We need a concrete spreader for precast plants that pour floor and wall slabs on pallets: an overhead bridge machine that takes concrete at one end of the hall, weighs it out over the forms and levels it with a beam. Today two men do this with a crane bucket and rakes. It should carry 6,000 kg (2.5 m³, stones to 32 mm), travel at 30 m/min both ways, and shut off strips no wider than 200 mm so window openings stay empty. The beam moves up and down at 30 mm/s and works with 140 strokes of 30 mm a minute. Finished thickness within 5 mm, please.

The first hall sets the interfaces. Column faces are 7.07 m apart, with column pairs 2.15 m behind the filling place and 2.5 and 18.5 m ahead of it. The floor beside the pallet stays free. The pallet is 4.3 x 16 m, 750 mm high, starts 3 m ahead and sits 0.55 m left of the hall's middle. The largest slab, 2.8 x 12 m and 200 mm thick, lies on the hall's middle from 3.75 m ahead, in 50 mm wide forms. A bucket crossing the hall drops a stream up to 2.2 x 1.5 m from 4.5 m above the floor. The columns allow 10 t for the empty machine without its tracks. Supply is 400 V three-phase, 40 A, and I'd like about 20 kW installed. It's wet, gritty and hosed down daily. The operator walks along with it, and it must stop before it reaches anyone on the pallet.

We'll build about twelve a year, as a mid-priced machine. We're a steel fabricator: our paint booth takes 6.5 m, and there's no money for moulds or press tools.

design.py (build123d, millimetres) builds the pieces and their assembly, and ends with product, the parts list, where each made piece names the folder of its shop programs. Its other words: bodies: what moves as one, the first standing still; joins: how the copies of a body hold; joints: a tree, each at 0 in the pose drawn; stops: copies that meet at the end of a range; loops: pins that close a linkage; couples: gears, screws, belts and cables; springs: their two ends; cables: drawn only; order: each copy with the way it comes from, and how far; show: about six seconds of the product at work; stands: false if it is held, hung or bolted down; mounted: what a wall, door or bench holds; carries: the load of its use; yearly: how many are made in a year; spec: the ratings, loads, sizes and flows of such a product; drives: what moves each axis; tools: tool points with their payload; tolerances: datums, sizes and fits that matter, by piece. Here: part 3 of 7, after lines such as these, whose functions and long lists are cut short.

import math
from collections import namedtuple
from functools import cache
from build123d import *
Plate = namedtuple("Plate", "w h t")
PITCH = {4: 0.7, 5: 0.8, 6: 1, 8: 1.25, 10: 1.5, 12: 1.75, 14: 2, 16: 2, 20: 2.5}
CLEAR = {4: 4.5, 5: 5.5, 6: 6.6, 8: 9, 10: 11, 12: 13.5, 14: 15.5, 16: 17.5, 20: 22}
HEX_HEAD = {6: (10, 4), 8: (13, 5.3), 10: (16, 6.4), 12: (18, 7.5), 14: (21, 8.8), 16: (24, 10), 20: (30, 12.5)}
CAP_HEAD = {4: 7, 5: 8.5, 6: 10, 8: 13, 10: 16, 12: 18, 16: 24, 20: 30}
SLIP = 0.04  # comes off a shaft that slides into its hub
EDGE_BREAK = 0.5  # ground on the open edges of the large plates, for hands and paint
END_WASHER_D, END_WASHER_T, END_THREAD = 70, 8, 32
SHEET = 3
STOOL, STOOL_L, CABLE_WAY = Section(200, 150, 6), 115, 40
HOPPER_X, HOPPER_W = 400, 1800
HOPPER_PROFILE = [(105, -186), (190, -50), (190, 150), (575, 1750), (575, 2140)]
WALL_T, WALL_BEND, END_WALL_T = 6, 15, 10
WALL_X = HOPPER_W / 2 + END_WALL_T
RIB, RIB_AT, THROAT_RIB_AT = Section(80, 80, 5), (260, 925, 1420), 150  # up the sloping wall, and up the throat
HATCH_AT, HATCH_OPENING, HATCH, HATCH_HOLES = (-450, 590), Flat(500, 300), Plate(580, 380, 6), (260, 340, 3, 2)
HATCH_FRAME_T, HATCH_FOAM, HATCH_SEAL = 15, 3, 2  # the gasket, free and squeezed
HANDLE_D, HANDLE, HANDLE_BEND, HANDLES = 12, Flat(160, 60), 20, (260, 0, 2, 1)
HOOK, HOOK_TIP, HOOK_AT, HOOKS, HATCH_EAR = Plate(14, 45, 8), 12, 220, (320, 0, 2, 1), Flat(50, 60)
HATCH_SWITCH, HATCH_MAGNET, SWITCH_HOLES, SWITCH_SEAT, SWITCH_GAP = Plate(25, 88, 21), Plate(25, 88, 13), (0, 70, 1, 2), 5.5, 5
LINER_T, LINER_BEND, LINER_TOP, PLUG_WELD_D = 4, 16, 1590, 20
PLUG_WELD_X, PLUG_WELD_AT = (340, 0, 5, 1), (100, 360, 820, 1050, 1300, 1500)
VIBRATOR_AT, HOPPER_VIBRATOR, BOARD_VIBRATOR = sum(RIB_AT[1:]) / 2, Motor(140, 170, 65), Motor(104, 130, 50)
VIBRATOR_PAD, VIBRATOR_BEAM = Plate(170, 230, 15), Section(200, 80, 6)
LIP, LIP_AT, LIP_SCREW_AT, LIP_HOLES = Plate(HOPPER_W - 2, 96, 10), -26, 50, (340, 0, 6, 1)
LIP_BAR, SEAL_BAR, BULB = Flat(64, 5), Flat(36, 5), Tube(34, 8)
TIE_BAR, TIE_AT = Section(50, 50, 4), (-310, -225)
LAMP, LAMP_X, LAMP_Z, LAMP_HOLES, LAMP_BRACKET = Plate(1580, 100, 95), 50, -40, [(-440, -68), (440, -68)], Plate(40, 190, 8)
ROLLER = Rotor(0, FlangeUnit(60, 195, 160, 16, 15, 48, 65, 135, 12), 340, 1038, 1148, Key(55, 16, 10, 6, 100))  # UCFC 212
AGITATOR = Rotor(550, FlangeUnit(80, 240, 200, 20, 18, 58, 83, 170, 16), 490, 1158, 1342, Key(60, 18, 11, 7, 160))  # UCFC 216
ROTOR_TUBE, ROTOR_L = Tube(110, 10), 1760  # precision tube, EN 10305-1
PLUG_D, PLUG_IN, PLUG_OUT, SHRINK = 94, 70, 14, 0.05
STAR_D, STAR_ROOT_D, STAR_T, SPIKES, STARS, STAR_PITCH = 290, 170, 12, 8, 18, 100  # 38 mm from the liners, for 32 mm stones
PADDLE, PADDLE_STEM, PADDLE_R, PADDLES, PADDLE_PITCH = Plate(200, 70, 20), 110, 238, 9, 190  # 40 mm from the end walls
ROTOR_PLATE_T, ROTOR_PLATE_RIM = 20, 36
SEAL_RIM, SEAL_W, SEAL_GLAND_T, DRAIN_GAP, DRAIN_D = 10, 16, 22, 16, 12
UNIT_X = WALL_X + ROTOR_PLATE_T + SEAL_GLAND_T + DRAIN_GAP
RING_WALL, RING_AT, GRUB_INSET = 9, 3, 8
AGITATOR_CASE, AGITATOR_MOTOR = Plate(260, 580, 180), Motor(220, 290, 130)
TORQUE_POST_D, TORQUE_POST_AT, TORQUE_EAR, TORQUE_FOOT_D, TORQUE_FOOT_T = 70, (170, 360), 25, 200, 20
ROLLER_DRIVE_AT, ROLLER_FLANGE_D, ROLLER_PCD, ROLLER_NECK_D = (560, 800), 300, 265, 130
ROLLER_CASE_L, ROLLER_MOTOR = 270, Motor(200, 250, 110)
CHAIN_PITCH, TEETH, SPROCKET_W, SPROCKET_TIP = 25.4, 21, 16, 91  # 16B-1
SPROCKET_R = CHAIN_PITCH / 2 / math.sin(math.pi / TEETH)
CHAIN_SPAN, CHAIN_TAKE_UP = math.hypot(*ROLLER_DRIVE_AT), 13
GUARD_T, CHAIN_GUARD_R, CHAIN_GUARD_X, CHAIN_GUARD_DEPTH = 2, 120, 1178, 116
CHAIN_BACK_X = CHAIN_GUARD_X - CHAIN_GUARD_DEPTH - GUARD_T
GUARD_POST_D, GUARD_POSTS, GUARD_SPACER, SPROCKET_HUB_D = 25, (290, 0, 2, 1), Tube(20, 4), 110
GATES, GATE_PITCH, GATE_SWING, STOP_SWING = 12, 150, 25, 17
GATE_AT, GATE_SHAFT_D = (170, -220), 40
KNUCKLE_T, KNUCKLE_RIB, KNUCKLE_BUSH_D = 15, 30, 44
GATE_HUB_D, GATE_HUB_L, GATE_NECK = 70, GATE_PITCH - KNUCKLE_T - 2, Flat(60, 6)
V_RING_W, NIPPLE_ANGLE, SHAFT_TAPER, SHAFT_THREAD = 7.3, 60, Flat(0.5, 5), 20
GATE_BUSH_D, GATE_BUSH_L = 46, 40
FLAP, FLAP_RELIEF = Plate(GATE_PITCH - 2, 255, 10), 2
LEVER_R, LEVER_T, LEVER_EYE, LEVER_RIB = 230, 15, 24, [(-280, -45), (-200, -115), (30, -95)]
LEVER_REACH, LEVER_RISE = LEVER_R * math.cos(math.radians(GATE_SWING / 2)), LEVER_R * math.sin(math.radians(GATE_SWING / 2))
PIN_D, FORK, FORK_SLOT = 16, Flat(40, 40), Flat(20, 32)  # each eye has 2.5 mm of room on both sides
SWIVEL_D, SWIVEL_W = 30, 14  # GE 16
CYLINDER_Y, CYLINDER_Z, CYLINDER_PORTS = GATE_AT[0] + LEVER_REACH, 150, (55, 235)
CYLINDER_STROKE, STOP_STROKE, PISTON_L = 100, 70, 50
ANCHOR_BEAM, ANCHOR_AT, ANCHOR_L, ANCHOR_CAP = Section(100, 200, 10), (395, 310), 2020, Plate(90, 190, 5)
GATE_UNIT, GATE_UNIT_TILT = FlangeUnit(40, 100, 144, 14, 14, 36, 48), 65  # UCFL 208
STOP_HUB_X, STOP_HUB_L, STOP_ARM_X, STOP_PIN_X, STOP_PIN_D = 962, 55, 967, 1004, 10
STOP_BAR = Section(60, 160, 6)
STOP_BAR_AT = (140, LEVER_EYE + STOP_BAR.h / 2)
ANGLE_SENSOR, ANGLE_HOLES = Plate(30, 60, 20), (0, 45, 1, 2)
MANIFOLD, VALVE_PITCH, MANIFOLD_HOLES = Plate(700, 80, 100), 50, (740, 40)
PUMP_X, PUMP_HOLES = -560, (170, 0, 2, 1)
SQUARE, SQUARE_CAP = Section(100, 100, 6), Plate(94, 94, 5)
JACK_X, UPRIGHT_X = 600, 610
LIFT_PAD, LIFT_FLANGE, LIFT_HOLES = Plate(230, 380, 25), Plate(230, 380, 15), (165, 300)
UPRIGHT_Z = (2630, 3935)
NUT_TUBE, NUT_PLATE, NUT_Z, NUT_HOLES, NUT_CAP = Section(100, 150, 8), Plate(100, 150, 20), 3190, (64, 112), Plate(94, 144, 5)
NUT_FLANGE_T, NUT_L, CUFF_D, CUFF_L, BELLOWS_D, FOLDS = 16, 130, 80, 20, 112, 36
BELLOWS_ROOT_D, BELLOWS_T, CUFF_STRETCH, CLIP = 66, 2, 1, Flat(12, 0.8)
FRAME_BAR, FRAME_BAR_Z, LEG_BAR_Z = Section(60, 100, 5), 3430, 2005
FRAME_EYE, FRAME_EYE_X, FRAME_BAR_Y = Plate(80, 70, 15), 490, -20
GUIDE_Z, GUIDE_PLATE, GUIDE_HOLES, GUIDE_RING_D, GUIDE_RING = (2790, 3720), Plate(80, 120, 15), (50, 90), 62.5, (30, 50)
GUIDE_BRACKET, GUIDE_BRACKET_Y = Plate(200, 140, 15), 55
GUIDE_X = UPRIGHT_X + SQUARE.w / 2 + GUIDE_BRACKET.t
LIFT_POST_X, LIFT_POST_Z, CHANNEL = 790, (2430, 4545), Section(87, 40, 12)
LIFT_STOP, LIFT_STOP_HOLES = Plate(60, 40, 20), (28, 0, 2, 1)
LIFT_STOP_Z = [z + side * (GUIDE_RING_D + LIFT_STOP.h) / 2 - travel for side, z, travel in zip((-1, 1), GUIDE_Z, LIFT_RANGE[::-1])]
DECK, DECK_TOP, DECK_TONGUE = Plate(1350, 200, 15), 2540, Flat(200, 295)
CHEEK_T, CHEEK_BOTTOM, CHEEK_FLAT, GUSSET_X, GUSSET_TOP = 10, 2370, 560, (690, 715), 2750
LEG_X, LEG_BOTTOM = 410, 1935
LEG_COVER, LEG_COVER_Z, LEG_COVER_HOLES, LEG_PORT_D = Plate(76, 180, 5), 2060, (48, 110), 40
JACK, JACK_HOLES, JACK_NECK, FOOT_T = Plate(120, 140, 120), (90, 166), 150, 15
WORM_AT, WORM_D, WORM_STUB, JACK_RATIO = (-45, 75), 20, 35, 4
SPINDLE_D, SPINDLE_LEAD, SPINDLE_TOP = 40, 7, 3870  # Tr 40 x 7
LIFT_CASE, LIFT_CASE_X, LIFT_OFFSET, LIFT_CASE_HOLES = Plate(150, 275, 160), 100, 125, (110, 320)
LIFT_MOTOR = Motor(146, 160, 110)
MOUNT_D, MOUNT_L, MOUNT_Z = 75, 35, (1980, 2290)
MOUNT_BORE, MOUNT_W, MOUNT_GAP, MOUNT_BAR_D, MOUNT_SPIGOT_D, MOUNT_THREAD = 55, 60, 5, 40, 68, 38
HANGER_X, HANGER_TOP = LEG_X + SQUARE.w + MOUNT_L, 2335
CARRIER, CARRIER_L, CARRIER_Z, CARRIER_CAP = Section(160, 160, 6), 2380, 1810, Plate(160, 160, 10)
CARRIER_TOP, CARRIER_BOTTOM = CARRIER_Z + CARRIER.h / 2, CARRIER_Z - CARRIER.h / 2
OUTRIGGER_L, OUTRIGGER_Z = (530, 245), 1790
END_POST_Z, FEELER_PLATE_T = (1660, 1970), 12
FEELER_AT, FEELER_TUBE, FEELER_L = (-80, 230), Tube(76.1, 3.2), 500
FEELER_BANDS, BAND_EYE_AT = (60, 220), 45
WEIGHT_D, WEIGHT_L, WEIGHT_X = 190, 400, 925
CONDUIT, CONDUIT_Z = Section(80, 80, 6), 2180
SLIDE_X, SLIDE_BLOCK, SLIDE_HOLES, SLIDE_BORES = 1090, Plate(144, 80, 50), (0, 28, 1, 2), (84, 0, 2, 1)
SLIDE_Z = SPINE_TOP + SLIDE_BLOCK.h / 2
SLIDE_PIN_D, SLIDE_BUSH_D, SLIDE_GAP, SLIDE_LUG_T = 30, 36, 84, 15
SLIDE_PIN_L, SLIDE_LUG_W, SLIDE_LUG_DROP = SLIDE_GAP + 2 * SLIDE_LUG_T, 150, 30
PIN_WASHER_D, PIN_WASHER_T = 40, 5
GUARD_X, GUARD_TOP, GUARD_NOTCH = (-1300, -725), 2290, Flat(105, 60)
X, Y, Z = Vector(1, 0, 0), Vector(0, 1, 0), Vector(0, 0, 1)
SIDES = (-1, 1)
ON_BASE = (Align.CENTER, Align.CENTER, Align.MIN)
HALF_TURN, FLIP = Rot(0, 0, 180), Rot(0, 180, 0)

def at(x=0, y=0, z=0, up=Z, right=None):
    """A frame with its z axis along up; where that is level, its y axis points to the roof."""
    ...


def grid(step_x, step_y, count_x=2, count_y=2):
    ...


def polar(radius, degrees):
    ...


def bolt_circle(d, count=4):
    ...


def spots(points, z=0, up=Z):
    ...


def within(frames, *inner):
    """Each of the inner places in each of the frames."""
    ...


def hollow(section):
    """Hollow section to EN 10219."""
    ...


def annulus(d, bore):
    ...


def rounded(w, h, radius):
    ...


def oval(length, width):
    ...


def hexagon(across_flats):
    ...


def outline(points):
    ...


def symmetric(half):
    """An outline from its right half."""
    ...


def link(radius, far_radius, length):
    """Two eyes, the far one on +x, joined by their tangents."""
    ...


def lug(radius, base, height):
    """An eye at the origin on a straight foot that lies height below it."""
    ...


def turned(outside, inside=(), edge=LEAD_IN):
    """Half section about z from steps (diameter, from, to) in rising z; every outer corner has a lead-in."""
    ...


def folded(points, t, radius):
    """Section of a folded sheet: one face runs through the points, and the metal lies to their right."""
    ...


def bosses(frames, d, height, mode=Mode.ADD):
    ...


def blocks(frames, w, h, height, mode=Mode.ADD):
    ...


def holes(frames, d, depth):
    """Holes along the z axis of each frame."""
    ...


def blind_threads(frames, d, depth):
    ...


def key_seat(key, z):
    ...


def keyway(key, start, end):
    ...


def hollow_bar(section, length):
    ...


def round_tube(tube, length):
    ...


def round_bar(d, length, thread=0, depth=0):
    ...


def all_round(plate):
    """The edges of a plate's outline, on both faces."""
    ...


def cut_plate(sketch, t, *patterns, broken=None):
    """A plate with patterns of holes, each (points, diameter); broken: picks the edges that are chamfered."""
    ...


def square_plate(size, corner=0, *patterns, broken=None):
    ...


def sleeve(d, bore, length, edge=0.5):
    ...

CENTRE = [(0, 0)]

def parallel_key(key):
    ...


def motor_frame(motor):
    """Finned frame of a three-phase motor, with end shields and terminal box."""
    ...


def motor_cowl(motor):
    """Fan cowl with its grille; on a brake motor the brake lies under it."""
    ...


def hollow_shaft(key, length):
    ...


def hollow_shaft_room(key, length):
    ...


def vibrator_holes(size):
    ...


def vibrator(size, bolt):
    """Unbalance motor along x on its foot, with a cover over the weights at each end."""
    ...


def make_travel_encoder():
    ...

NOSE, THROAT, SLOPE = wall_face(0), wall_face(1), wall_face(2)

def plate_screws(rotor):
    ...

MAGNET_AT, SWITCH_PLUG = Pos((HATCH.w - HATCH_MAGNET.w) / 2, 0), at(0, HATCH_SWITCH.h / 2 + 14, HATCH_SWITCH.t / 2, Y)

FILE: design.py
def make_cleaning_hatch():
    """With its screws out it hangs by its two ears."""
    with BuildPart() as part:
        with BuildSketch():
            RectangleRounded(HATCH.w, HATCH.h, 20)
            with Locations((0, HATCH.h / 2)), GridLocations(*HOOKS):
                RectangleRounded(HATCH_EAR.w, 2 * HATCH_EAR.h, 15)
            with Locations((0, HOOK_AT)), GridLocations(*HOOKS):
                RectangleRounded(HOOK.t + 6, 2 * HOOK.w + 2, 2, mode=Mode.SUBTRACT)
        extrude(amount=HATCH.t)
        holes(spots(grid(*HATCH_HOLES)), CLEAR[10], HATCH.t)
        holes(within([MAGNET_AT], *spots(grid(*SWITCH_HOLES))), 4, HATCH.t)
    return part.part


def make_hatch_hook():
    """Its foot lies on y = 0 and reaches down to the frame; its tip points up the wall."""
    (w, h, t), heel = HOOK, HATCH.h / 2 - HOOK_AT
    foot = [(0, HOOK_TIP), (heel, HOOK_TIP), (heel, 0), (w, 0)]
    return cut_plate(outline(foot + [(w, h - HOOK_TIP), (w + HOOK_TIP, h - HOOK_TIP), (w + HOOK_TIP, h - 4), (w, h), (0, h)]), t)


def make_hatch_switch_pad():
    return square_plate(Plate(HATCH_SWITCH.w, HATCH_SWITCH.h + 10, HATCH_FRAME_T), 3, (grid(*SWITCH_HOLES), 4))


def switch_body(size):
    extrude(rounded(size.w, size.h, 3), size.t)
    holes(spots(grid(*SWITCH_HOLES)), CLEAR[4], size.t)
    holes(spots(grid(*SWITCH_HOLES), SWITCH_SEAT), CAP_HEAD[4] + 2, size.t)


def make_hatch_switch():
    with BuildPart() as part:
        switch_body(HATCH_SWITCH)
        bosses([SWITCH_PLUG * FLIP], 12, 14)
    return part.part


def make_hatch_magnet():
    with BuildPart() as part:
        switch_body(HATCH_MAGNET)
    return part.part


def make_hatch_handle():
    with BuildPart() as part:
        with BuildLine(Plane.XZ) as path:
            FilletPolyline((-HANDLE.w / 2, 0), (-HANDLE.w / 2, HANDLE.h), (HANDLE.w / 2, HANDLE.h), (HANDLE.w / 2, 0), radius=HANDLE_BEND)
        with BuildSketch(), Locations((-HANDLE.w / 2, 0)):
            Circle(HANDLE_D / 2)
        sweep(path=path.line)
    return part.part


def make_liner():
    """Wear plate from the outlet up the slope. It is plug welded and sealed all round, and is cut out when worn."""
    top = (SLOPE * Pos(0, LINER_TOP, -WALL_T)).position
    with BuildPart() as part:
        extrude(Plane.YZ * folded([(top.Y, top.Z), *HOPPER_PROFILE[2::-1]], LINER_T, LINER_BEND), HOPPER_W / 2 - 2, both=True)
        inside = SLOPE * Pos(0, 0, -WALL_T)
        extrude(inside * Pos(*HATCH_AT) * rounded(HATCH_OPENING.w + 16, HATCH_OPENING.h + 16, 38), -LINER_T, mode=Mode.SUBTRACT)
        rows = [inside * Pos(0, up) for up in PLUG_WELD_AT] + [THROAT * Pos(0, PLUG_WELD_AT[0], -WALL_T)]
        holes(within(rows, *spots(grid(*PLUG_WELD_X), up=-Z)), PLUG_WELD_D, LINER_T)
    return part.part


def make_vibrator_beam():
    """Takes the vibrator's force to the ribs above and below it, past the thin wall."""
    return hollow_bar(VIBRATOR_BEAM, RIB_AT[2] - RIB_AT[1] - RIB.w)


def make_vibrator_pad():
    return square_plate(VIBRATOR_PAD, 15, (vibrator_holes(HOPPER_VIBRATOR), 12))


def make_hopper_vibrator():
    return vibrator(HOPPER_VIBRATOR, 12)


def make_sealing_lip():
    """Bridges the 25 mm between wall and shut gates, and gives way to a stone that is caught there."""
    return cut_plate(Pos(0, LIP_AT + LIP.h / 2 - LIP_SCREW_AT) * rounded(LIP.w, LIP.h, 0), LIP.t, (grid(*LIP_HOLES), 7.5))


def make_lip_bar():
    """Backs the lip down to the wall's edge."""
    return cut_plate(Pos(0, (SEAL_BAR.w - LIP_BAR.w) / 2) * rounded(LIP.w, LIP_BAR.w, 3), LIP_BAR.h, (grid(*LIP_HOLES), CLEAR[6]))


def make_gate_seal():
    """Its bulb is squeezed between the rear wall and the round hubs, so it seals at every opening."""
    hinge = (NOSE.inverse() * Pos(0, *GATE_AT)).position.Y - LIP_SCREW_AT
    with BuildPart() as part:
        with BuildSketch(Plane.YZ), Locations((hinge, 0)):
            Rectangle(LIP_AT + LIP.h - LIP_SCREW_AT - hinge, LIP.t, align=Align.MIN)
            with Locations((0, BULB.d / 2)):
                Circle(BULB.d / 2)
                Circle(BULB.d / 2 - BULB.wall, mode=Mode.SUBTRACT)
        extrude(amount=LIP.w / 2, both=True)
        holes(spots(grid(*LIP_HOLES)), 7.5, LIP.t)
    return part.part


def make_gate_seal_bar():
    return square_plate(Plate(LIP.w, *SEAL_BAR), 3, (grid(*LIP_HOLES), CLEAR[6]))


def make_tie_bar():
    return hollow_bar(TIE_BAR, HOPPER_W)


def make_lamp_bracket():
    foot = TIE_AT[1] + TIE_BAR.h / 2 - LAMP_Z
    return cut_plate(Pos(0, foot + LAMP_BRACKET.h / 2) * rounded(LAMP_BRACKET.w, LAMP_BRACKET.h, 2), LAMP_BRACKET.t, ([(0, LAMP_HOLES[0][1])], 6))


LAMP_GLAND = at(LAMP.w / 2 + 20, 0, 50, X)


def make_luminaire():
    with BuildPart() as part:
        extrude(rounded(LAMP.w, LAMP.h, 40), LAMP.t)
        fillet(part.edges().group_by(Axis.Z)[-1], 35)
        blocks(spots(grid(340, LAMP.h, 5, 2), 25), 24, 6, 30)  # clips of the diffuser
        bosses([LAMP_GLAND * FLIP], 18, 25)
        blocks(spots(LAMP_HOLES), 30, 40, 4)
        holes(spots(LAMP_HOLES), CLEAR[6], 4)
    return part.part


# ================================================================ Roller and agitator
def make_rotor_tube():
    """Both seats are bored in line once the stars or paddles are welded on."""
    with BuildPart() as part:
        add(round_tube(ROTOR_TUBE, ROTOR_L))
        ends = [at(), at(z=ROTOR_L, up=-Z)]
        holes(ends, PLUG_D, PLUG_IN)
        with Locations(*within(ends, Pos(0, 0, PLUG_IN))):
            Cone(PLUG_D / 2, 0, 0.3 * PLUG_D, align=ON_BASE, mode=Mode.SUBTRACT)  # the cutter's point
    return part.part


def journal(rotor, driven):
    """z = 0 is the end of the tube, into which its plug is shrunk and welded."""
    start = ROTOR_L / 2
    seat_end = rotor.stub_from if driven else UNIT_X + RING_AT + rotor.unit.ring + 4
    steps = [(PLUG_D + SHRINK, -PLUG_IN, PLUG_OUT), (rotor.unit.bore - SLIP, PLUG_OUT, seat_end - start)]
    with BuildPart() as part:
        if driven:
            end = rotor.stub_to - 1 - start
            revolve(turned(steps + [(rotor.key.shaft - SLIP, seat_end - start, end)]), Axis.Z)
            key_seat(rotor.key, (rotor.stub_from + rotor.stub_to) / 2 - start)
            blind_threads([at(z=end, up=-Z)], 16, END_THREAD)
        else:
            revolve(turned(steps), Axis.Z)
    return part.part


def make_roller_journal():
    return journal(ROLLER, False)


def make_roller_drive_journal():
    return journal(ROLLER, True)


def make_agitator_journal():
    return journal(AGITATOR, False)


def make_agitator_drive_journal():
    return journal(AGITATOR, True)


def make_spike_star():
    spike = outline([(STAR_ROOT_D / 2 - 10, -16), (STAR_D / 2, -6), (STAR_D / 2, 6), (STAR_ROOT_D / 2 - 10, 16)])
    with BuildPart() as part:
        with BuildSketch():
            Circle(STAR_ROOT_D / 2)
            with PolarLocations(0, SPIKES):
                add(spike)
            Circle(ROTOR_TUBE.d / 2 + 0.2, mode=Mode.SUBTRACT)
        extrude(amount=STAR_T)
    return part.part


def make_paddle():
    heel = PADDLE_R - PADDLE.h
    half = [(PADDLE_STEM / 2, ROTOR_TUBE.d / 2), (PADDLE_STEM / 2, heel - 25), (PADDLE.w / 2, heel), (PADDLE.w / 2, PADDLE_R)]
    return cut_plate(symmetric(half), PADDLE.t)


def unit_holes(unit):
    return bolt_circle(unit.pitch)


def rotor_plate(rotor):
    """Closes the opening through which the shaft goes in."""
    return cut_plate(annulus(rotor.opening + 2 * ROTOR_PLATE_RIM, rotor.unit.bore + 4), ROTOR_PLATE_T,
                     (plate_screws(rotor), CLEAR[8]), (unit_holes(rotor.unit), rotor.unit.hole))


def make_roller_plate():
    return rotor_plate(ROLLER)


def make_agitator_plate():
    return rotor_plate(AGITATOR)


def grease_port(rotor, side):
    return at(0, side * rotor.unit.side / 2, SEAL_W / 2 + 1, side * Y)


def seal_gland(rotor):
    """Centres both the seal and the bearing's pilot, with a drained gap between them. Grease comes in at the top; the plugged hole below purges it."""
    unit = rotor.unit
    length = SEAL_GLAND_T + DRAIN_GAP + unit.pilot_l
    with BuildPart() as part:
        bores = [(unit.bore + 2 * SEAL_RIM, 0, SEAL_W), (unit.bore + 3, SEAL_W, SEAL_GLAND_T), (unit.pilot, SEAL_GLAND_T, length)]
        revolve(turned([(unit.side, 0, length)], bores), Axis.Z)
        holes(spots(unit_holes(unit)), CLEAR[unit.hole], length)
        ports = [grease_port(rotor, side) * FLIP for side in SIDES]
        holes(ports, 8, 14)
        holes(ports, round(8 - PITCH[8], 1), (unit.side - unit.bore) / 2)
        holes([at(z=SEAL_GLAND_T + DRAIN_GAP / 2, up=-Y)], DRAIN_D, unit.side)
    return part.part


def make_roller_gland():
    return seal_gland(ROLLER)


def make_agitator_gland():
    return seal_gland(AGITATOR)


def shaft_seal(bore):
    """Two lips with a grease chamber between them."""
    with BuildPart() as part:
        lip = bore - 1
        revolve(turned([(bore + 2 * SEAL_RIM + 0.3, 0, SEAL_W)], [(lip, 0, 3), (bore + 8, 3, SEAL_W - 3), (lip, SEAL_W - 3, SEAL_W)]), Axis.Z)
        holes([at(0, -bore, SEAL_W / 2 + 1, Y)], 4, 2 * bore)
    return part.part


def make_roller_seal():
    return shaft_seal(ROLLER.unit.bore)


def make_agitator_seal():
    return shaft_seal(AGITATOR.unit.bore)


def insert_race(unit, start, end, play=0.0):
    d, near, far = unit.bore + 2 * RING_WALL + play, 10 - play / 2, unit.height - 8 + play / 2
    return [(d, start, near), (d + 16, near, far), (d, far, end)]


def unit_housing(unit, flange, points):
    with BuildPart() as part:
        extrude(Pos(0, 0, unit.pilot_l) * flange, unit.flange)
        Cylinder(unit.bore * 0.85 + 12, unit.height, align=ON_BASE)
        fillet(part.edges().sort_by(Axis.Z)[-1], 6)
        if unit.pilot:
            revolve(turned([(unit.pilot - SLIP, 0, unit.pilot_l + 2)]), Axis.Z)
        revolve(turned(insert_race(unit, 0, unit.height, 0.1), edge=0), Axis.Z, mode=Mode.SUBTRACT)
        holes(spots(points, unit.pilot_l), CLEAR[unit.hole], unit.flange)
    return part.part


def grub_place(unit):
    """Where the grub screw of an insert bearing meets the shaft."""
    return at(0, unit.bore / 2, RING_AT + unit.ring - GRUB_INSET, Y)


def unit_insert(unit, play=0.0):
    with BuildPart() as part:
        end = RING_AT + unit.ring
        revolve(turned(insert_race(unit, RING_AT, end), [(unit.bore + play, RING_AT, end)]), Axis.Z)
        holes([grub_place(unit) * Pos(0, 0, -2)], 10, RING_WALL + 2)
    return part.part


def make_roller_bearing():
    return unit_housing(ROLLER.unit, annulus(ROLLER.unit.side, ROLLER.unit.bore), unit_holes(ROLLER.unit))


def make_roller_insert():
    return unit_insert(ROLLER.unit)


def make_agitator_bearing():
    return unit_housing(AGITATOR.unit, annulus(AGITATOR.unit.side, AGITATOR.unit.bore), unit_holes(AGITATOR.unit))


def make_agitator_insert():
    return unit_insert(AGITATOR.unit)


def make_grease_union():
    with BuildPart() as part:
        revolve(turned([(8, -8, 0), (10, 0, 18)], edge=0.5), Axis.Z)
        extrude(hexagon(12), 8)
    return part.part


def make_agitator_key():
    return parallel_key(AGITATOR.key)


def make_agitator_gear_case():
    """Helical-bevel gear unit with its motor flange on top; z = 0 is the shoulder of the journal."""
    w, h, t = AGITATOR_CASE
    with BuildPart() as part:
        extrude(at(0, (h - w) / 2, 2) * rounded(w, h, 50), t)
        fillet(part.edges().filter_by(Plane.XY), 10)
        bosses([at(0, h - w / 2, 2 + t / 2, -Y)], AGITATOR_MOTOR.d, 20)
        extrude(at(*TORQUE_POST_AT, 2, right=-Y) * lug(36, 150, 60), TORQUE_EAR)
        holes(spots([TORQUE_POST_AT], 2), CLEAR[20], TORQUE_EAR)
        hollow_shaft_room(AGITATOR.key, AGITATOR.stub_to - AGITATOR.stub_from)
    return part.part


def make_agitator_hollow_shaft():
    return hollow_shaft(AGITATOR.key, AGITATOR.stub_to - AGITATOR.stub_from)


def make_agitator_motor():
    return motor_frame(AGITATOR_MOTOR)


def make_agitator_fan_cowl():
    return motor_cowl(AGITATOR_MOTOR)


def make_torque_post():
    return round_bar(TORQUE_POST_D, AGITATOR.stub_from + 2 - WALL_X, 20, END_THREAD)


def make_torque_post_foot():
    """Spreads the post's moment over the end wall."""
    return cut_plate(annulus(TORQUE_FOOT_D, TORQUE_POST_D + 0.4), TORQUE_FOOT_T)


ROLLER_SHOULDER = ROLLER.stub_from - HOPPER_W / 2
SPROCKET_L = ROLLER.stub_to - ROLLER.stub_from


def make_roller_gear_case():
    """In-line gear unit: its flange lies on z = 0, and its bearing neck reaches through the end wall."""
    with BuildPart() as part:
        revolve(turned([(ROLLER_MOTOR.d, -ROLLER_CASE_L, -220), (240, -220, -20), (ROLLER_FLANGE_D, -20, 0),
                        (ROLLER_NECK_D, 0, ROLLER_SHOULDER - 8)], edge=4), Axis.Z)
        revolve(turned([(90.1, -0.05, 100.05), (65.1, 100.05, ROLLER_SHOULDER)], edge=0), Axis.Z, mode=Mode.SUBTRACT)
        holes(spots(bolt_circle(ROLLER_PCD), up=-Z), 12, 20)
    return part.part


def make_roller_gear_shaft():
    end = ROLLER_SHOULDER + SPROCKET_L - 1
    with BuildPart() as part:
        revolve(turned([(90, 0, 100), (65, 100, ROLLER_SHOULDER), (ROLLER.key.shaft - SLIP, ROLLER_SHOULDER, end)]), Axis.Z)
        key_seat(ROLLER.key, ROLLER_SHOULDER + SPROCKET_L / 2)
        holes([at(z=end, up=-Z)], 16, END_THREAD)
    return part.part


def make_roller_motor():
    return motor_frame(ROLLER_MOTOR)


def make_roller_fan_cowl():
    return motor_cowl(ROLLER_MOTOR)


def make_sprocket_key():
    return parallel_key(ROLLER.key)


def make_sprocket():
    with BuildPart() as part:
        with BuildSketch(Plane.XY.offset((SPROCKET_L - SPROCKET_W) / 2)):
            Circle(SPROCKET_TIP)
            with PolarLocations(SPROCKET_R + 2, TEETH):
                Circle(10, mode=Mode.SUBTRACT)
        extrude(amount=SPROCKET_W)
        Cylinder(SPROCKET_HUB_D / 2, SPROCKET_L, align=ON_BASE)
        holes([at()], ROLLER.key.shaft, SPROCKET_L)
        keyway(ROLLER.key, 0, SPROCKET_L)
    return part.part


def make_chain():
    loop = lambda radius: oval(CHAIN_SPAN + 2 * radius, 2 * radius)
    with BuildPart() as part:
        extrude(loop(SPROCKET_R + 10.5), 16, both=True)
        extrude(loop(SPROCKET_R - 10.5), 16, both=True, mode=Mode.SUBTRACT)
        extrude(loop(SPROCKET_TIP + 0.05), SPROCKET_W / 2 + 0.5, both=True, mode=Mode.SUBTRACT)
    return part.part


def make_chain_guard_plate():
    width = 2 * (CHAIN_GUARD_R + GUARD_T)
    return cut_plate(oval(CHAIN_SPAN + width, width), GUARD_T, (grid(*GUARD_POSTS), CLEAR[10]))


def make_chain_guard_rim():
    """One half of the rim, rolled round its sprocket."""
    with BuildPart() as part:
        with BuildSketch():
            SlotCenterToCenter(CHAIN_SPAN, 2 * (CHAIN_GUARD_R + GUARD_T))
            SlotCenterToCenter(CHAIN_SPAN, 2 * CHAIN_GUARD_R, mode=Mode.SUBTRACT)
        extrude(amount=CHAIN_GUARD_DEPTH)
        split(bisect_by=Plane.YZ.offset(0.2))
    return part.part


def make_chain_guard_back():
    """Closes round the hubs of the sprockets."""
    with BuildPart() as part:
        add(make_chain_guard_plate())
        way = SPROCKET_HUB_D + 8
        holes([at(-CHAIN_SPAN / 2)], way, GUARD_T)
        extrude(Pos((CHAIN_SPAN + CHAIN_TAKE_UP) / 2, 0) * oval(way + CHAIN_TAKE_UP, way), GUARD_T, mode=Mode.SUBTRACT)
    return part.part


def make_guard_spacer():
    return round_tube(GUARD_SPACER, CHAIN_GUARD_DEPTH)


def make_guard_post():
    return round_bar(GUARD_POST_D, CHAIN_BACK_X - WALL_X, 10, 20)


# ================================================================ Gates
SHAFT_END = STOP_HUB_X + STOP_HUB_L + SHAFT_THREAD + 5
SHAFT_TAPERS = [[(GATE_SHAFT_D / 2, side * (SHAFT_END - SHAFT_TAPER.h)), (GATE_SHAFT_D / 2 - SHAFT_TAPER.w, side * SHAFT_END)][::side] for side in SIDES]


def make_gate_shaft():
    """Ground bar, f7 over its hard chrome. Each end has a lead-in, and a thread for the fitter's pilot cone or puller."""
    with BuildPart() as part:
        revolve(Plane.XZ * outline([(0, -SHAFT_END), *SHAFT_TAPERS[0], *SHAFT_TAPERS[1], (0, SHAFT_END)]), Axis.Z)
        holes([at(0, -GATE_SHAFT_D / 2, side * STOP_PIN_X, Y) for side in SIDES], STOP_PIN_D, GATE_SHAFT_D)
        blind_threads([at(z=side * SHAFT_END, up=-side * Z) for side in SIDES], 16, SHAFT_THREAD)
    return part.part


def make_gate_knuckle():
    """Carries the shaft between two gates, and runs up the rear wall to its lowest rib. All are bored in line after welding; the eye is as round as the hubs."""
    def on(face, up, out=0):
        point = (face * Pos(0, up, out)).position
        return point.Y - GATE_AT[0], point.Z - GATE_AT[1]

    top, eye = THROAT_RIB_AT - RIB.w / 2, GATE_HUB_D / 2
    with BuildPart() as part:
        with BuildSketch():
            with BuildLine():
                Polyline((eye, 0), on(THROAT, -80, KNUCKLE_RIB), on(THROAT, top, KNUCKLE_RIB), on(THROAT, top), on(THROAT, 10),
                         on(NOSE, 162, 8), on(NOSE, 150), on(NOSE, 80), on(NOSE, 70, 22), polar(eye, 115))
                ThreePointArc(polar(eye, 115), (0, -eye), (eye, 0))
            make_face()
        extrude(amount=KNUCKLE_T)
        holes([at()], KNUCKLE_BUSH_D, KNUCKLE_T)
    return part.part


def make_knuckle_bush():
    return sleeve(KNUCKLE_BUSH_D + 0.04, GATE_SHAFT_D + 0.15, KNUCKLE_T)


def make_thrust_washer():
    return cut_plate(annulus(GATE_HUB_D, GATE_SHAFT_D + 0.4), 8)


NIPPLE_AT = Rot(0, 0, NIPPLE_ANGLE) * at(GATE_HUB_D / 2, up=X)


def make_gate_hub():
    """Grease goes in between the bushes, and comes out under the V-rings on its necks."""
    end = GATE_HUB_L / 2
    shoulder = end - GATE_NECK.h
    with BuildPart() as part:
        revolve(turned([(GATE_NECK.w, -end, -shoulder), (GATE_HUB_D, -shoulder, shoulder), (GATE_NECK.w, shoulder, end)], [(GATE_BUSH_D, -end, end)]), Axis.Z)
        holes([NIPPLE_AT * FLIP], 6, GATE_HUB_D / 2)
    return part.part


def make_v_ring():
    bore, rim = GATE_NECK.w / 2 - 0.3, GATE_HUB_D / 2
    with BuildPart() as part:
        revolve(Plane.XZ * outline([(bore, 0), (rim, 0), (rim, 3.3), (bore + 1.8, 3.8), (rim, V_RING_W - 0.8), (rim - 0.6, V_RING_W), (bore, 4.5)]), Axis.Z)
    return part.part


def make_grease_nipple():
    with BuildPart() as part:
        revolve(turned([(6, -5.5, 0), (4.5, 0, 7), (6.5, 7, 11)], edge=0.5), Axis.Z)
        extrude(hexagon(7), 3)
    return part.part


def make_gate_bush():
    return sleeve(GATE_BUSH_D + 0.04, GATE_SHAFT_D + 0.1, GATE_BUSH_L)


def make_gate_flap():
    """It is welded to the hub between the necks; beside them its edge stands back from the knuckles."""
    with BuildSketch() as blank:
        RectangleRounded(FLAP.w, FLAP.h, 2)
        with Locations(*[(side * FLAP.w / 2, FLAP.h / 2) for side in SIDES]):
            Rectangle(FLAP.w - GATE_HUB_L + 2 * GATE_NECK.h, 2 * FLAP_RELIEF, mode=Mode.SUBTRACT)
    return cut_plate(blank.sketch, FLAP.t)

def make_gate_lever():
    """Rib under the flap and lever for the cylinder in one, with a saddle for the hub."""
    eye = Vector(LEVER_REACH, -LEVER_RISE)
    across = Vector(*polar(LEVER_EYE, 90 - GATE_SWING / 2))
    with BuildPart() as part:
        with BuildSketch():
            with BuildLine():
                Polyline(eye + across, across, (0, -FLAP.t / 2), (LEVER_RIB[0][0], -FLAP.t / 2), *LEVER_RIB, eye - Y * LEVER_EYE)
                ThreePointArc(eye - Y * LEVER_EYE, eye + X * LEVER_EYE, eye + across)
            make_face()
            Circle(GATE_HUB_D / 2 + 0.1, mode=Mode.SUBTRACT)
        extrude(amount=LEVER_T)
        holes([at(*eye)], SWIVEL_D, LEVER_T)
    return part.part


def make_cylinder_lug():
    return cut_plate(lug(LEVER_EYE, 60, ANCHOR_AT[1] - ANCHOR_BEAM.h / 2 - CYLINDER_Z), LEVER_T, (CENTRE, SWIVEL_D))


def make_swivel_bearing():
    """Lets a cylinder lean between eyes that welding has pulled out of line; ball and ring are one."""
    with BuildPart() as part:
        revolve(turned([(21, 0, 2), (SWIVEL_D + 0.02, 2, SWIVEL_W - 2), (21, SWIVEL_W - 2, SWIVEL_W)], [(PIN_D, 0, SWIVEL_W)], 0.4), Axis.Z)
    return part.part


def clevis():
    """Fork round a pin along x; its stem points to +z."""
    bosses([at(-FORK.w / 2, up=X)], FORK.h, FORK.w)
    blocks([at()], FORK.w, FORK.h, FORK_SLOT.h + 10)
    blocks([at(z=-FORK.h)], FORK_SLOT.w, FORK.h, FORK.h + FORK_SLOT.h, Mode.SUBTRACT)
    holes([at(-FORK.w / 2, up=X)], PIN_D, FORK.w)


CYLINDER_UNIONS = [at(0, -48, z, -Y) for z in CYLINDER_PORTS]  # G3/8


def cylinder_barrel(stroke):
    with BuildPart() as part:
        clevis()
        revolve(turned([(60, 38, 75), (50, 75, 215), (60, 215, 255)], edge=2), Axis.Z)
        bosses([union * FLIP for union in CYLINDER_UNIONS], 20, 24)
        holes([at(z=70)], 40, PISTON_L + stroke)
        holes([at(z=70)], 22.1, 185)
    return part.part


def make_cylinder_barrel():
    return cylinder_barrel(CYLINDER_STROKE)


def make_stop_cylinder_barrel():
    """A stop tube ends its stroke before the stop frame reaches the cylinders."""
    return cylinder_barrel(STOP_STROKE)


def make_cylinder_rod():
    with BuildPart() as part:
        clevis()
        revolve(turned([(32, 40, 54), (22, 54, 200), (39.9, 200, 200 + PISTON_L)]), Axis.Z)
    return part.part


def make_clevis_pin():
    """Its head lies under z = 0; the groove takes a DIN 6799 clip of size 12."""
    with BuildPart() as part:
        groove = FORK.w + 0.2
        revolve(turned([(22, -4, 0), (PIN_D - 0.06, 0, groove), (12, groove, groove + 1.35), (PIN_D - 0.06, groove + 1.35, groove + 5)], edge=0.4), Axis.Z)
    return part.part


def make_pin_clip():
    with BuildPart() as part:
        extrude(annulus(23, 12), 1.3)
        extrude(symmetric([(5.2, 0), (5.2, 5), (8, 12)]), 1.3, mode=Mode.SUBTRACT)
    return part.part


ANCHOR_BACK, PUMP_SEAT = at(ANCHOR_BEAM.w / 2, 0, ANCHOR_L / 2, X, Z), at(0, ANCHOR_BEAM.h / 2, ANCHOR_L / 2 + PUMP_X, Y, Z)
MANIFOLD_BOLTS = within([ANCHOR_BACK], *spots(grid(*MANIFOLD_HOLES))) + within([PUMP_SEAT], *spots(grid(*PUMP_HOLES)))


def make_anchor_beam():
    with BuildPart() as part:
        extrude(hollow(ANCHOR_BEAM), ANCHOR_L)
        holes(within(MANIFOLD_BOLTS, FLIP), 8, ANCHOR_BEAM.wall)
    return part.part


def make_anchor_beam_cap():
    return square_plate(ANCHOR_CAP, 15)


VALVE_X, UNION_X = ([x for x, _ in grid(VALVE_PITCH, 0, GATES + more, 1)] for more in (1, 2))
VALVE_UNIONS = [[at(x, MANIFOLD.h / 2 + 18, z, Y) for z in (30, 70)] for x in UNION_X[1:] + UNION_X[:1]]  # the stop's valve feeds both outer pairs
VALVE_PLUG, PUMP_SOCKET = (at(side * (MANIFOLD.w / 2 - 20), -12, MANIFOLD.t + 68, side * X) for side in (1, -1))
ANGLE_SOCKET = Pos(0, 28) * VALVE_PLUG
FEED_UNIONS = [at(MANIFOLD.w / 2 + 10, 0, z, X) for z in (45, 80)]
HAND_PUMP = at(0, -MANIFOLD.h / 2, 70, -Y)


def make_valve_bank():
    """Manifold with thirteen size 6 valves (ISO 4401-03), each with a coil at both ends, the bus node that drives them, and the hand pump with its lever's socket."""
    with BuildPart() as part:
        Box(*MANIFOLD, align=ON_BASE)
        extrude(rounded(MANIFOLD_HOLES[0] + 30, MANIFOLD.h - 14, 5), 10)
        blocks([at(x, 0, MANIFOLD.t) for x in VALVE_X], 45, 70, 48)
        bosses([at(x, side * 35, MANIFOLD.t + 24, side * Y) for x in VALVE_X for side in SIDES], 42, 70)
        blocks([at(z=MANIFOLD.t + 48)], MANIFOLD.w - 70, 60, 40)
        bosses([HAND_PUMP], 40, 110)
        bosses([HAND_PUMP * at(z=95, up=Y)], 22, 70)
        bosses([plug * FLIP for plug in (VALVE_PLUG, PUMP_SOCKET, ANGLE_SOCKET)], 20, 15)
        bosses([union * FLIP for pair in VALVE_UNIONS + [FEED_UNIONS] for union in pair], 20, 18)
        holes(spots(grid(*MANIFOLD_HOLES)), CLEAR[8], 10)
    return part.part


PUMP_OUTLETS = [at(x, 55, 45, Y) for x, _ in grid(22, 0, 4, 1)]
PUMP_PLUG = at(80, -21, 70, X)


def make_grease_pump():
    with BuildPart() as part:
        extrude(rounded(PUMP_HOLES[0] + 30, 66, 8), 10)
        extrude(rounded(130, 80, 12), 100)
        revolve(turned([(76, 100, 240), (82, 240, 255)], edge=2), Axis.Z)
        bosses([outlet * FLIP for outlet in PUMP_OUTLETS + [PUMP_PLUG]], 12, 16)
        holes(spots(grid(*PUMP_HOLES)), CLEAR[8], 10)
    return part.part


def make_gate_bearing():
    ear = link(GATE_UNIT.side / 2, 16, GATE_UNIT.pitch / 2)
    return unit_housing(GATE_UNIT, ear + HALF_TURN * ear, grid(GATE_UNIT.pitch, 0, 2, 1))


def make_gate_insert():
    return unit_insert(GATE_UNIT, SLIP)


def make_gate_bearing_nut():
    with BuildPart() as part:
        extrude(hexagon(HEX_HEAD[GATE_UNIT.hole][0]), 12.8)
        bosses([at()], 19, 17)
        holes([at()], GATE_UNIT.hole, 17)
    return part.part


def make_stop_hub():
    """Once the stop frame is welded, the pin holes are reamed through hubs and shaft, and the two are marked as a pair."""
    with BuildPart() as part:
        revolve(turned([(GATE_HUB_D, 0, STOP_HUB_L)], [(GATE_SHAFT_D + 0.3, 0, STOP_HUB_L)]), Axis.Z)
        holes([at(0, -GATE_HUB_D / 2, STOP_PIN_X - STOP_HUB_X, Y)], STOP_PIN_D, GATE_HUB_D)
    return part.part


def make_stop_pin():
    return round_bar(STOP_PIN_D, GATE_HUB_D)


def make_stop_arm():
    with BuildPart() as part:
        extrude(link(GATE_HUB_D / 2 + 15, LEVER_EYE, LEVER_R), LEVER_T)
        extrude(Pos(*STOP_BAR_AT) * rounded(STOP_BAR.w + 10, STOP_BAR.h + 10, 10), LEVER_T)
        holes([at()], GATE_HUB_D + 0.3, LEVER_T)
        holes([at(LEVER_R)], SWIVEL_D, LEVER_T)
        holes(within([at(*STOP_BAR_AT)], *spots(grid(*ANGLE_HOLES))), 5, LEVER_T)
    return part.part


def make_stop_bar():
    """The levers of the open gates come up against it, with 3.2 kN each under a full hopper."""
    return hollow_bar(STOP_BAR, 2 * STOP_ARM_X)


ANGLE_PLUG = at(0, ANGLE_SENSOR.h / 2 + 15, ANGLE_SENSOR.t / 2, Y)


def make_angle_sensor():
    with BuildPart() as part:
        extrude(rounded(ANGLE_SENSOR.w, ANGLE_SENSOR.h, 3), ANGLE_SENSOR.t)
        bosses([ANGLE_PLUG * FLIP], 12, 15)
        holes(spots(grid(*ANGLE_HOLES)), CLEAR[5], ANGLE_SENSOR.t)
        holes(spots(grid(*ANGLE_HOLES), 8), 10, ANGLE_SENSOR.t)
    return part.part


# ================================================================ Screed lift
DECK_BOTTOM = DECK_TOP - DECK.t
LIFT_CASE_Y = WORM_AT[0] - LIFT_OFFSET / 2
DECK_BOLTS = ([(side * JACK_X + x, y) for side in SIDES for x, y in grid(*JACK_HOLES)]
              + [(LIFT_CASE_X + x, LIFT_CASE_Y + y) for x, y in grid(*LIFT_CASE_HOLES)])


def make_lift_pad():
    return square_plate(LIFT_PAD, 10, (grid(*LIFT_HOLES), 20))


def make_lift_flange():
    return square_plate(LIFT_FLANGE, 10, (grid(*LIFT_HOLES), CLEAR[20]))


def make_upright():
    return hollow_bar(SQUARE, UPRIGHT_Z[1] - UPRIGHT_Z[0])


def make_guide_bracket():
    """Reaches from the upright past the bellows; the roller's axis is its origin."""
    return cut_plate(Pos(GUIDE_BRACKET_Y, 0) * rounded(GUIDE_BRACKET.w, GUIDE_BRACKET.h, 10), GUIDE_BRACKET.t, (grid(*GUIDE_HOLES), 10))


def make_nut_tube():
    """Houses the spindle."""
    return hollow_bar(NUT_TUBE, UPRIGHT_Z[1] - NUT_Z - NUT_PLATE.t)


def make_nut_plate():
    return square_plate(NUT_PLATE, 2 * NUT_TUBE.wall, (CENTRE, SPINDLE_D + 6), (grid(*NUT_HOLES), 8))


def make_nut_tube_cap():
    return square_plate(NUT_CAP, 13)


def make_tube_cap():
    return square_plate(SQUARE_CAP, 9)


def make_frame_bar():
    return hollow_bar(FRAME_BAR, 2 * JACK_X - NUT_TUBE.w)


def make_frame_eye():
    return cut_plate(lug(FRAME_EYE.h / 2, FRAME_EYE.w, FRAME_EYE.h / 2), FRAME_EYE.t, (CENTRE, FRAME_EYE.h / 2))


def make_guide_stud():
    """Flange plate and stud of a combined roller; the axial roller at its tip runs on the web of the channel."""
    near, far = GUIDE_RING
    tip = LIFT_POST_X - SQUARE.w / 2 - CHANNEL.wall - GUIDE_X - 0.2
    with BuildPart() as part:
        extrude(rounded(GUIDE_PLATE.w, GUIDE_PLATE.h, 6), GUIDE_PLATE.t)
        revolve(turned([(40, 0, near + 4), (48, near + 4, far - 4), (40, far - 4, far)]), Axis.Z)
        bosses([at(-7, 0, tip - 12, X)], 24, 14)
        holes(spots(grid(*GUIDE_HOLES)), CLEAR[10], GUIDE_PLATE.t)
    return part.part


def make_guide_roller():
    near, far = GUIDE_RING
    with BuildPart() as part:
        revolve(turned([(GUIDE_RING_D, near, far)], [(40.1, near, near + 3.95), (48.1, near + 3.95, far - 3.95), (40.1, far - 3.95, far)]), Axis.Z)
    return part.part


def make_lift_post():
    return hollow_bar(SQUARE, LIFT_POST_Z[1] - LIFT_POST_Z[0])


def make_guide_channel():
    with BuildPart() as part:
        w, h, wall = CHANNEL
        extrude(symmetric([(w / 2, 0), (w / 2, h), (w / 2 - wall, h), (w / 2 - wall, wall)]), LIFT_POST_Z[1] - DECK_TOP)
        holes([at(x, wall, z - DECK_TOP, -Y) for z in LIFT_STOP_Z for x, _ in grid(*LIFT_STOP_HOLES)], 10, wall)
    return part.part


def make_lift_stop():
    """Meets a guide roller before the spindle can leave its nut."""
    return square_plate(LIFT_STOP, 3, (grid(*LIFT_STOP_HOLES), CLEAR[10]))


def make_lift_cheek():
    """The edge that carries the deck lies on y = 0; a gusset rises along each post."""
    end = LIFT_POST_X + SQUARE.w / 2
    half = [(CHEEK_FLAT, CHEEK_BOTTOM), (end - SQUARE.w, LIFT_POST_Z[0]), (end, LIFT_POST_Z[0]),
            (end, GUSSET_TOP), (GUSSET_X[1], GUSSET_TOP), (GUSSET_X[0], DECK_BOTTOM)]
    return cut_plate(symmetric([(x, z - DECK_BOTTOM) for x, z in half]), CHEEK_T, broken=all_round)


def make_lift_deck():
    with BuildPart() as part:
        Box(*DECK, align=ON_BASE)
        blocks([at(LIFT_CASE_X, -DECK_TONGUE.h / 2)], *DECK_TONGUE, DECK.t)
        fillet(part.edges().filter_by(Axis.Z), 10)
        chamfer(all_round(part), EDGE_BREAK)
        holes(spots(DECK_BOLTS), 10, DECK.t)
    return part.part


def mount_post(bottom, top, near_d):
    """Its cross holes have that diameter in the wall at -x."""
    extrude(hollow(SQUARE), top - bottom)
    mouths = [at(-SQUARE.w / 2, 0, z - bottom, X) for z in MOUNT_Z]
    holes(mouths, MOUNT_BAR_D, SQUARE.w)
    holes(mouths, near_d, SQUARE.wall)


LEG_PORT = at(0, -SQUARE.h / 2, LEG_COVER_Z - LEG_BOTTOM, -Y)


def make_lift_leg():
    """The welds of the mount bars are inspected through the port in its front."""
    with BuildPart() as part:
        mount_post(LEG_BOTTOM, DECK_BOTTOM, MOUNT_BAR_D)
        holes([LEG_PORT * FLIP], LEG_PORT_D, SQUARE.wall)
        holes(within([LEG_PORT], *spots(grid(*LEG_COVER_HOLES), up=-Z)), 8, SQUARE.wall)
    return part.part


def make_leg_cover():
    return square_plate(LEG_COVER, 6, (grid(*LEG_COVER_HOLES), CLEAR[8]))


def make_leg_bar():
    return hollow_bar(FRAME_BAR, 2 * LEG_X - SQUARE.w)


def gear_shaft(case, stubs):
    """Shaft along z through a case of that width, with a keyed stub on each of the sides named."""
    with BuildPart() as part:
        end = case / 2 + WORM_STUB
        revolve(turned([(WORM_D, -end if -1 in stubs else -case / 2, -30), (30, -30, 30), (WORM_D, 30, end)]), Axis.Z)
        for side in stubs:
            extrude(at(WORM_D / 2 - 3.5, 0, side * (end - 15), X, Z) * oval(24, 6), 6)
    return part.part


def gear_shaft_room(frame, case):
    holes([frame * Pos(0, 0, -case / 2)], WORM_D + 0.1, case)
    holes([frame * Pos(0, 0, -30.05)], 30.1, 60.1)


def make_jack_housing():
    with BuildPart() as part:
        extrude(rounded(JACK.w, JACK.h, 10), JACK.t)
        chamfer(part.edges().group_by(Axis.Z)[-1], 8)
        extrude(rounded(JACK.w, JACK_HOLES[1] + 26, 10), FOOT_T)
        Cylinder(CUFF_D / 2, JACK_NECK, align=ON_BASE)
        gear_shaft_room(at(0, *WORM_AT, X), JACK.w)
        holes([at(z=WORM_AT[1] - 25.05)], 59.1, 50.1)
        holes([at(z=WORM_AT[1])], SPINDLE_D + 0.1, JACK_NECK)
        holes(spots(grid(*JACK_HOLES)), CLEAR[10], FOOT_T)
    return part.part


def make_jack_worm():
    return gear_shaft(JACK.w, (1,))


def make_jack_spindle():
    with BuildPart() as part:
        revolve(turned([(59, WORM_AT[1] - 25, WORM_AT[1] + 25), (SPINDLE_D, WORM_AT[1] + 25, SPINDLE_TOP - DECK_TOP)]), Axis.Z)
    return part.part


def make_jack_nut():
    """Its flange lies on z = 0, and its body reaches down inside the bellows."""
    with BuildPart() as part:
        extrude(rounded(NUT_PLATE.w - 4, NUT_PLATE.h - 10, 16), NUT_FLANGE_T)
        revolve(turned([(CUFF_D, 0, NUT_FLANGE_T + CUFF_L), (60, NUT_FLANGE_T + CUFF_L, NUT_L)]), Axis.Z)
        holes([at()], SPINDLE_D + 0.1, NUT_L)
        holes(spots(grid(*NUT_HOLES)), CLEAR[8], NUT_FLANGE_T)
    return part.part


BELLOWS_Z = (DECK_TOP + JACK_NECK - CUFF_L, NUT_Z - NUT_FLANGE_T)


def make_bellows():
    """Its folds are 21 deep, and hold 1,580 mm of wall for a stretch of 1,215."""
    length, cuff, root, crest = BELLOWS_Z[1] - BELLOWS_Z[0], (CUFF_D - CUFF_STRETCH) / 2, BELLOWS_ROOT_D / 2, BELLOWS_D / 2 - BELLOWS_T
    step = (length - 2 * CUFF_L) / (2 * FOLDS)
    folds = [(crest if k % 2 else root, CUFF_L + k * step) for k in range(1, 2 * FOLDS)]
    inside = [(cuff, 0), (cuff, CUFF_L), *folds, (cuff, length - CUFF_L), (cuff, length)]
    with BuildPart() as part:
        revolve(Plane.XZ * outline(inside + [(r + BELLOWS_T, z) for r, z in reversed(inside)]), Axis.Z)
        for z in (CUFF_L / 2, length - CUFF_L / 2):
            hose_clip(2 * (cuff + BELLOWS_T) - 0.2, z)
    return part.part


def hose_clip(bore, z=0):
    """Band with its worm screw on the -y side."""
    extrude(at(z=z) * annulus(bore + 2 * CLIP.h, bore), CLIP.w / 2, both=True)
    extrude(at(0, -bore / 2 - CLIP.w / 2 - CLIP.h / 2, z, X) * rounded(CLIP.w, CLIP.w, 3), CLIP.w, both=True)


def make_lift_gear_case():
    """Parallel-shaft gear unit on its foot, with the output along x."""
    with BuildPart() as part:
        extrude(at(-LIFT_CASE.t / 2, 0, WORM_AT[1] + 20, X) * rounded(LIFT_CASE.h, LIFT_CASE.w + 30, 45), LIFT_CASE.t)
        extrude(at(-8, 0, WORM_AT[1] + 25, X) * rounded(LIFT_CASE.h + 12, LIFT_CASE.w + 32, 50), 16)
        extrude(rounded(LIFT_CASE_HOLES[0] + 30, LIFT_CASE_HOLES[1] + 30, 10), FOOT_T)
        gear_shaft_room(at(0, LIFT_OFFSET / 2, WORM_AT[1], X), LIFT_CASE.t)
        holes(spots(grid(*LIFT_CASE_HOLES)), CLEAR[10], FOOT_T)
    return part.part


def make_lift_gear_shaft():
    return gear_shaft(LIFT_CASE.t, SIDES)


def make_lift_motor():
    return motor_frame(LIFT_MOTOR)


def make_lift_brake():
    return motor_cowl(LIFT_MOTOR)


def make_lift_encoder():
    return make_travel_encoder()


def line_shaft(side):
    """Connecting shaft with an elastic coupling at each end, from the gear unit to the jack on that side."""
    length = JACK_X - JACK.w / 2 - side * LIFT_CASE_X - LIFT_CASE.t / 2 - 10
    with BuildPart() as part:
        revolve(turned([(55, 0, 70), (30, 70, length - 70), (55, length - 70, length)], edge=2), Axis.Z)
        for end in (at(), at(z=length, up=-Z)):
            holes([end], WORM_D, WORM_STUB - 5)
            blocks([end * Pos(WORM_D / 2, 0)], 5.6, 6, WORM_STUB - 5, Mode.SUBTRACT)
    return part.part


def make_long_line_shaft():
    return line_shaft(-1)


def make_short_line_shaft():
    return line_shaft(1)


# ================================================================ Screed
def make_rubber_mount():
    """Bush with a longer inner sleeve, which its screw clamps. On four of them the screed pitches at 8 Hz and bounces at 23 Hz,
    over its stroke and under its vibrators; 2 kN of drag tilts it by a quarter of a degree."""
    with BuildPart() as part:
        end = MOUNT_W + 2 * MOUNT_GAP
        revolve(turned([(32, 0, MOUNT_GAP), (MOUNT_BORE + 0.1, MOUNT_GAP, end - MOUNT_GAP), (32, end - MOUNT_GAP, end)], [(20.2, 0, end)], 0.5), Axis.Z)
    return part.part


def make_mount_boss():
    """Its spigot reaches through the hanger's wall."""
    shoulder = MOUNT_L - MOUNT_GAP
    with BuildPart() as part:
        revolve(turned([(MOUNT_D, 0, shoulder), (MOUNT_SPIGOT_D - 0.2, shoulder, MOUNT_W)], [(MOUNT_BORE, 0, MOUNT_W)]), Axis.Z)
    return part.part


def make_mount_bar():
    return round_bar(MOUNT_BAR_D, SQUARE.w, 20, MOUNT_THREAD)  # bright bar, h9


def make_screed_hanger():
    """Takes the bosses in one wall, and lets the screws in through the other."""
    with BuildPart() as part:
        mount_post(CARRIER_TOP, HANGER_TOP, MOUNT_SPIGOT_D)
    return part.part


def make_carrier():
    return hollow_bar(CARRIER, CARRIER_L)


def make_carrier_cap():
    return square_plate(CARRIER_CAP, 2 * CARRIER.wall, (CENTRE, 12))


def make_long_outrigger():
    return hollow_bar(SQUARE, OUTRIGGER_L[0])


def make_short_outrigger():
    return hollow_bar(SQUARE, OUTRIGGER_L[1])


def make_end_post():
    return hollow_bar(FRAME_BAR, END_POST_Z[1] - END_POST_Z[0])


def make_end_post_cap():
    return square_plate(Plate(FRAME_BAR.w - 6, FRAME_BAR.h - 6, 5), 7)


def make_feeler_plate():
    """Carries the height sensor, which looks down past the blade at the table."""
    heading = math.degrees(math.atan2(FEELER_AT[1], FEELER_AT[0]))
    return cut_plate(Rot(0, 0, heading) * link(66, 46, math.hypot(*FEELER_AT)), FEELER_PLATE_T, ([FEELER_AT], 30), (CENTRE, 12))


def make_feeler_tube():
    return round_tube(FEELER_TUBE, FEELER_L)


def make_tube_band():
    """Holds the height sensor's cable to the tube."""
    with BuildPart() as part:
        hose_clip(FEELER_TUBE.d)
        extrude(Pos(BAND_EYE_AT, 0) * annulus(13, 7), CLIP.w / 2, both=True)
    return part.part


def make_tube_plug():
    with BuildPart() as part:
        bore = FEELER_TUBE.d - 2 * FEELER_TUBE.wall
        revolve(turned([(bore + 1.5, -15, 0), (FEELER_TUBE.d, 0, 4)], [(bore - 8, -15, -2), (6, -2, 4)]), Axis.Z)
    return part.part


HEIGHT_PLUG = at(z=-95, up=-Z)


def make_height_sensor():
    with BuildPart() as part:
        revolve(turned([(14, HEIGHT_PLUG.position.Z, -80), (30, -80, 0), (34, 0, 18)]), Axis.Z)
        extrude(hexagon(36), 6)
    return part.part


def make_counterweight():
    """Balances the stroke drive about the rubber mounts."""
    return round_bar(WEIGHT_D, WEIGHT_L)


CONDUIT_L = -GUARD_X[1] - HANGER_X - SQUARE.w / 2


def make_conduit():
    with BuildPart() as part:
        extrude(hollow(CONDUIT), CONDUIT_L)
        holes([at(0, CONDUIT.h / 2, CONDUIT_L / 2, -Y)], CABLE_WAY, CONDUIT.wall)
    return part.part


def slide_skirt(width, top):
    return Pos(0, (top - SLIDE_LUG_DROP) / 2) * rounded(width, top + SLIDE_LUG_DROP, 2)


def make_slide_lug():
    """Two pins side by side keep the board from tipping under the concrete's drag."""
    return cut_plate(slide_skirt(SLIDE_LUG_W, CARRIER_BOTTOM - SLIDE_Z), SLIDE_LUG_T, (grid(*SLIDE_BORES), SLIDE_PIN_D))


def make_slide_cover():
    """Keeps fingers and splashes out of the slide."""
    return cut_plate(slide_skirt(SLIDE_PIN_L - 8, CARRIER_BOTTOM - SLIDE_Z - 2), SHEET)


def make_slide_pin():
    with BuildPart() as part:
        revolve(turned([(PIN_WASHER_D, -8, 0), (SLIDE_PIN_D - SLIP, 0, SLIDE_PIN_L)]), Axis.Z)
        blind_threads([at(z=SLIDE_PIN_L, up=-Z)], 10, 20)
    return part.part


def make_pin_washer():
    return cut_plate(annulus(PIN_WASHER_D, CLEAR[10]), PIN_WASHER_T)
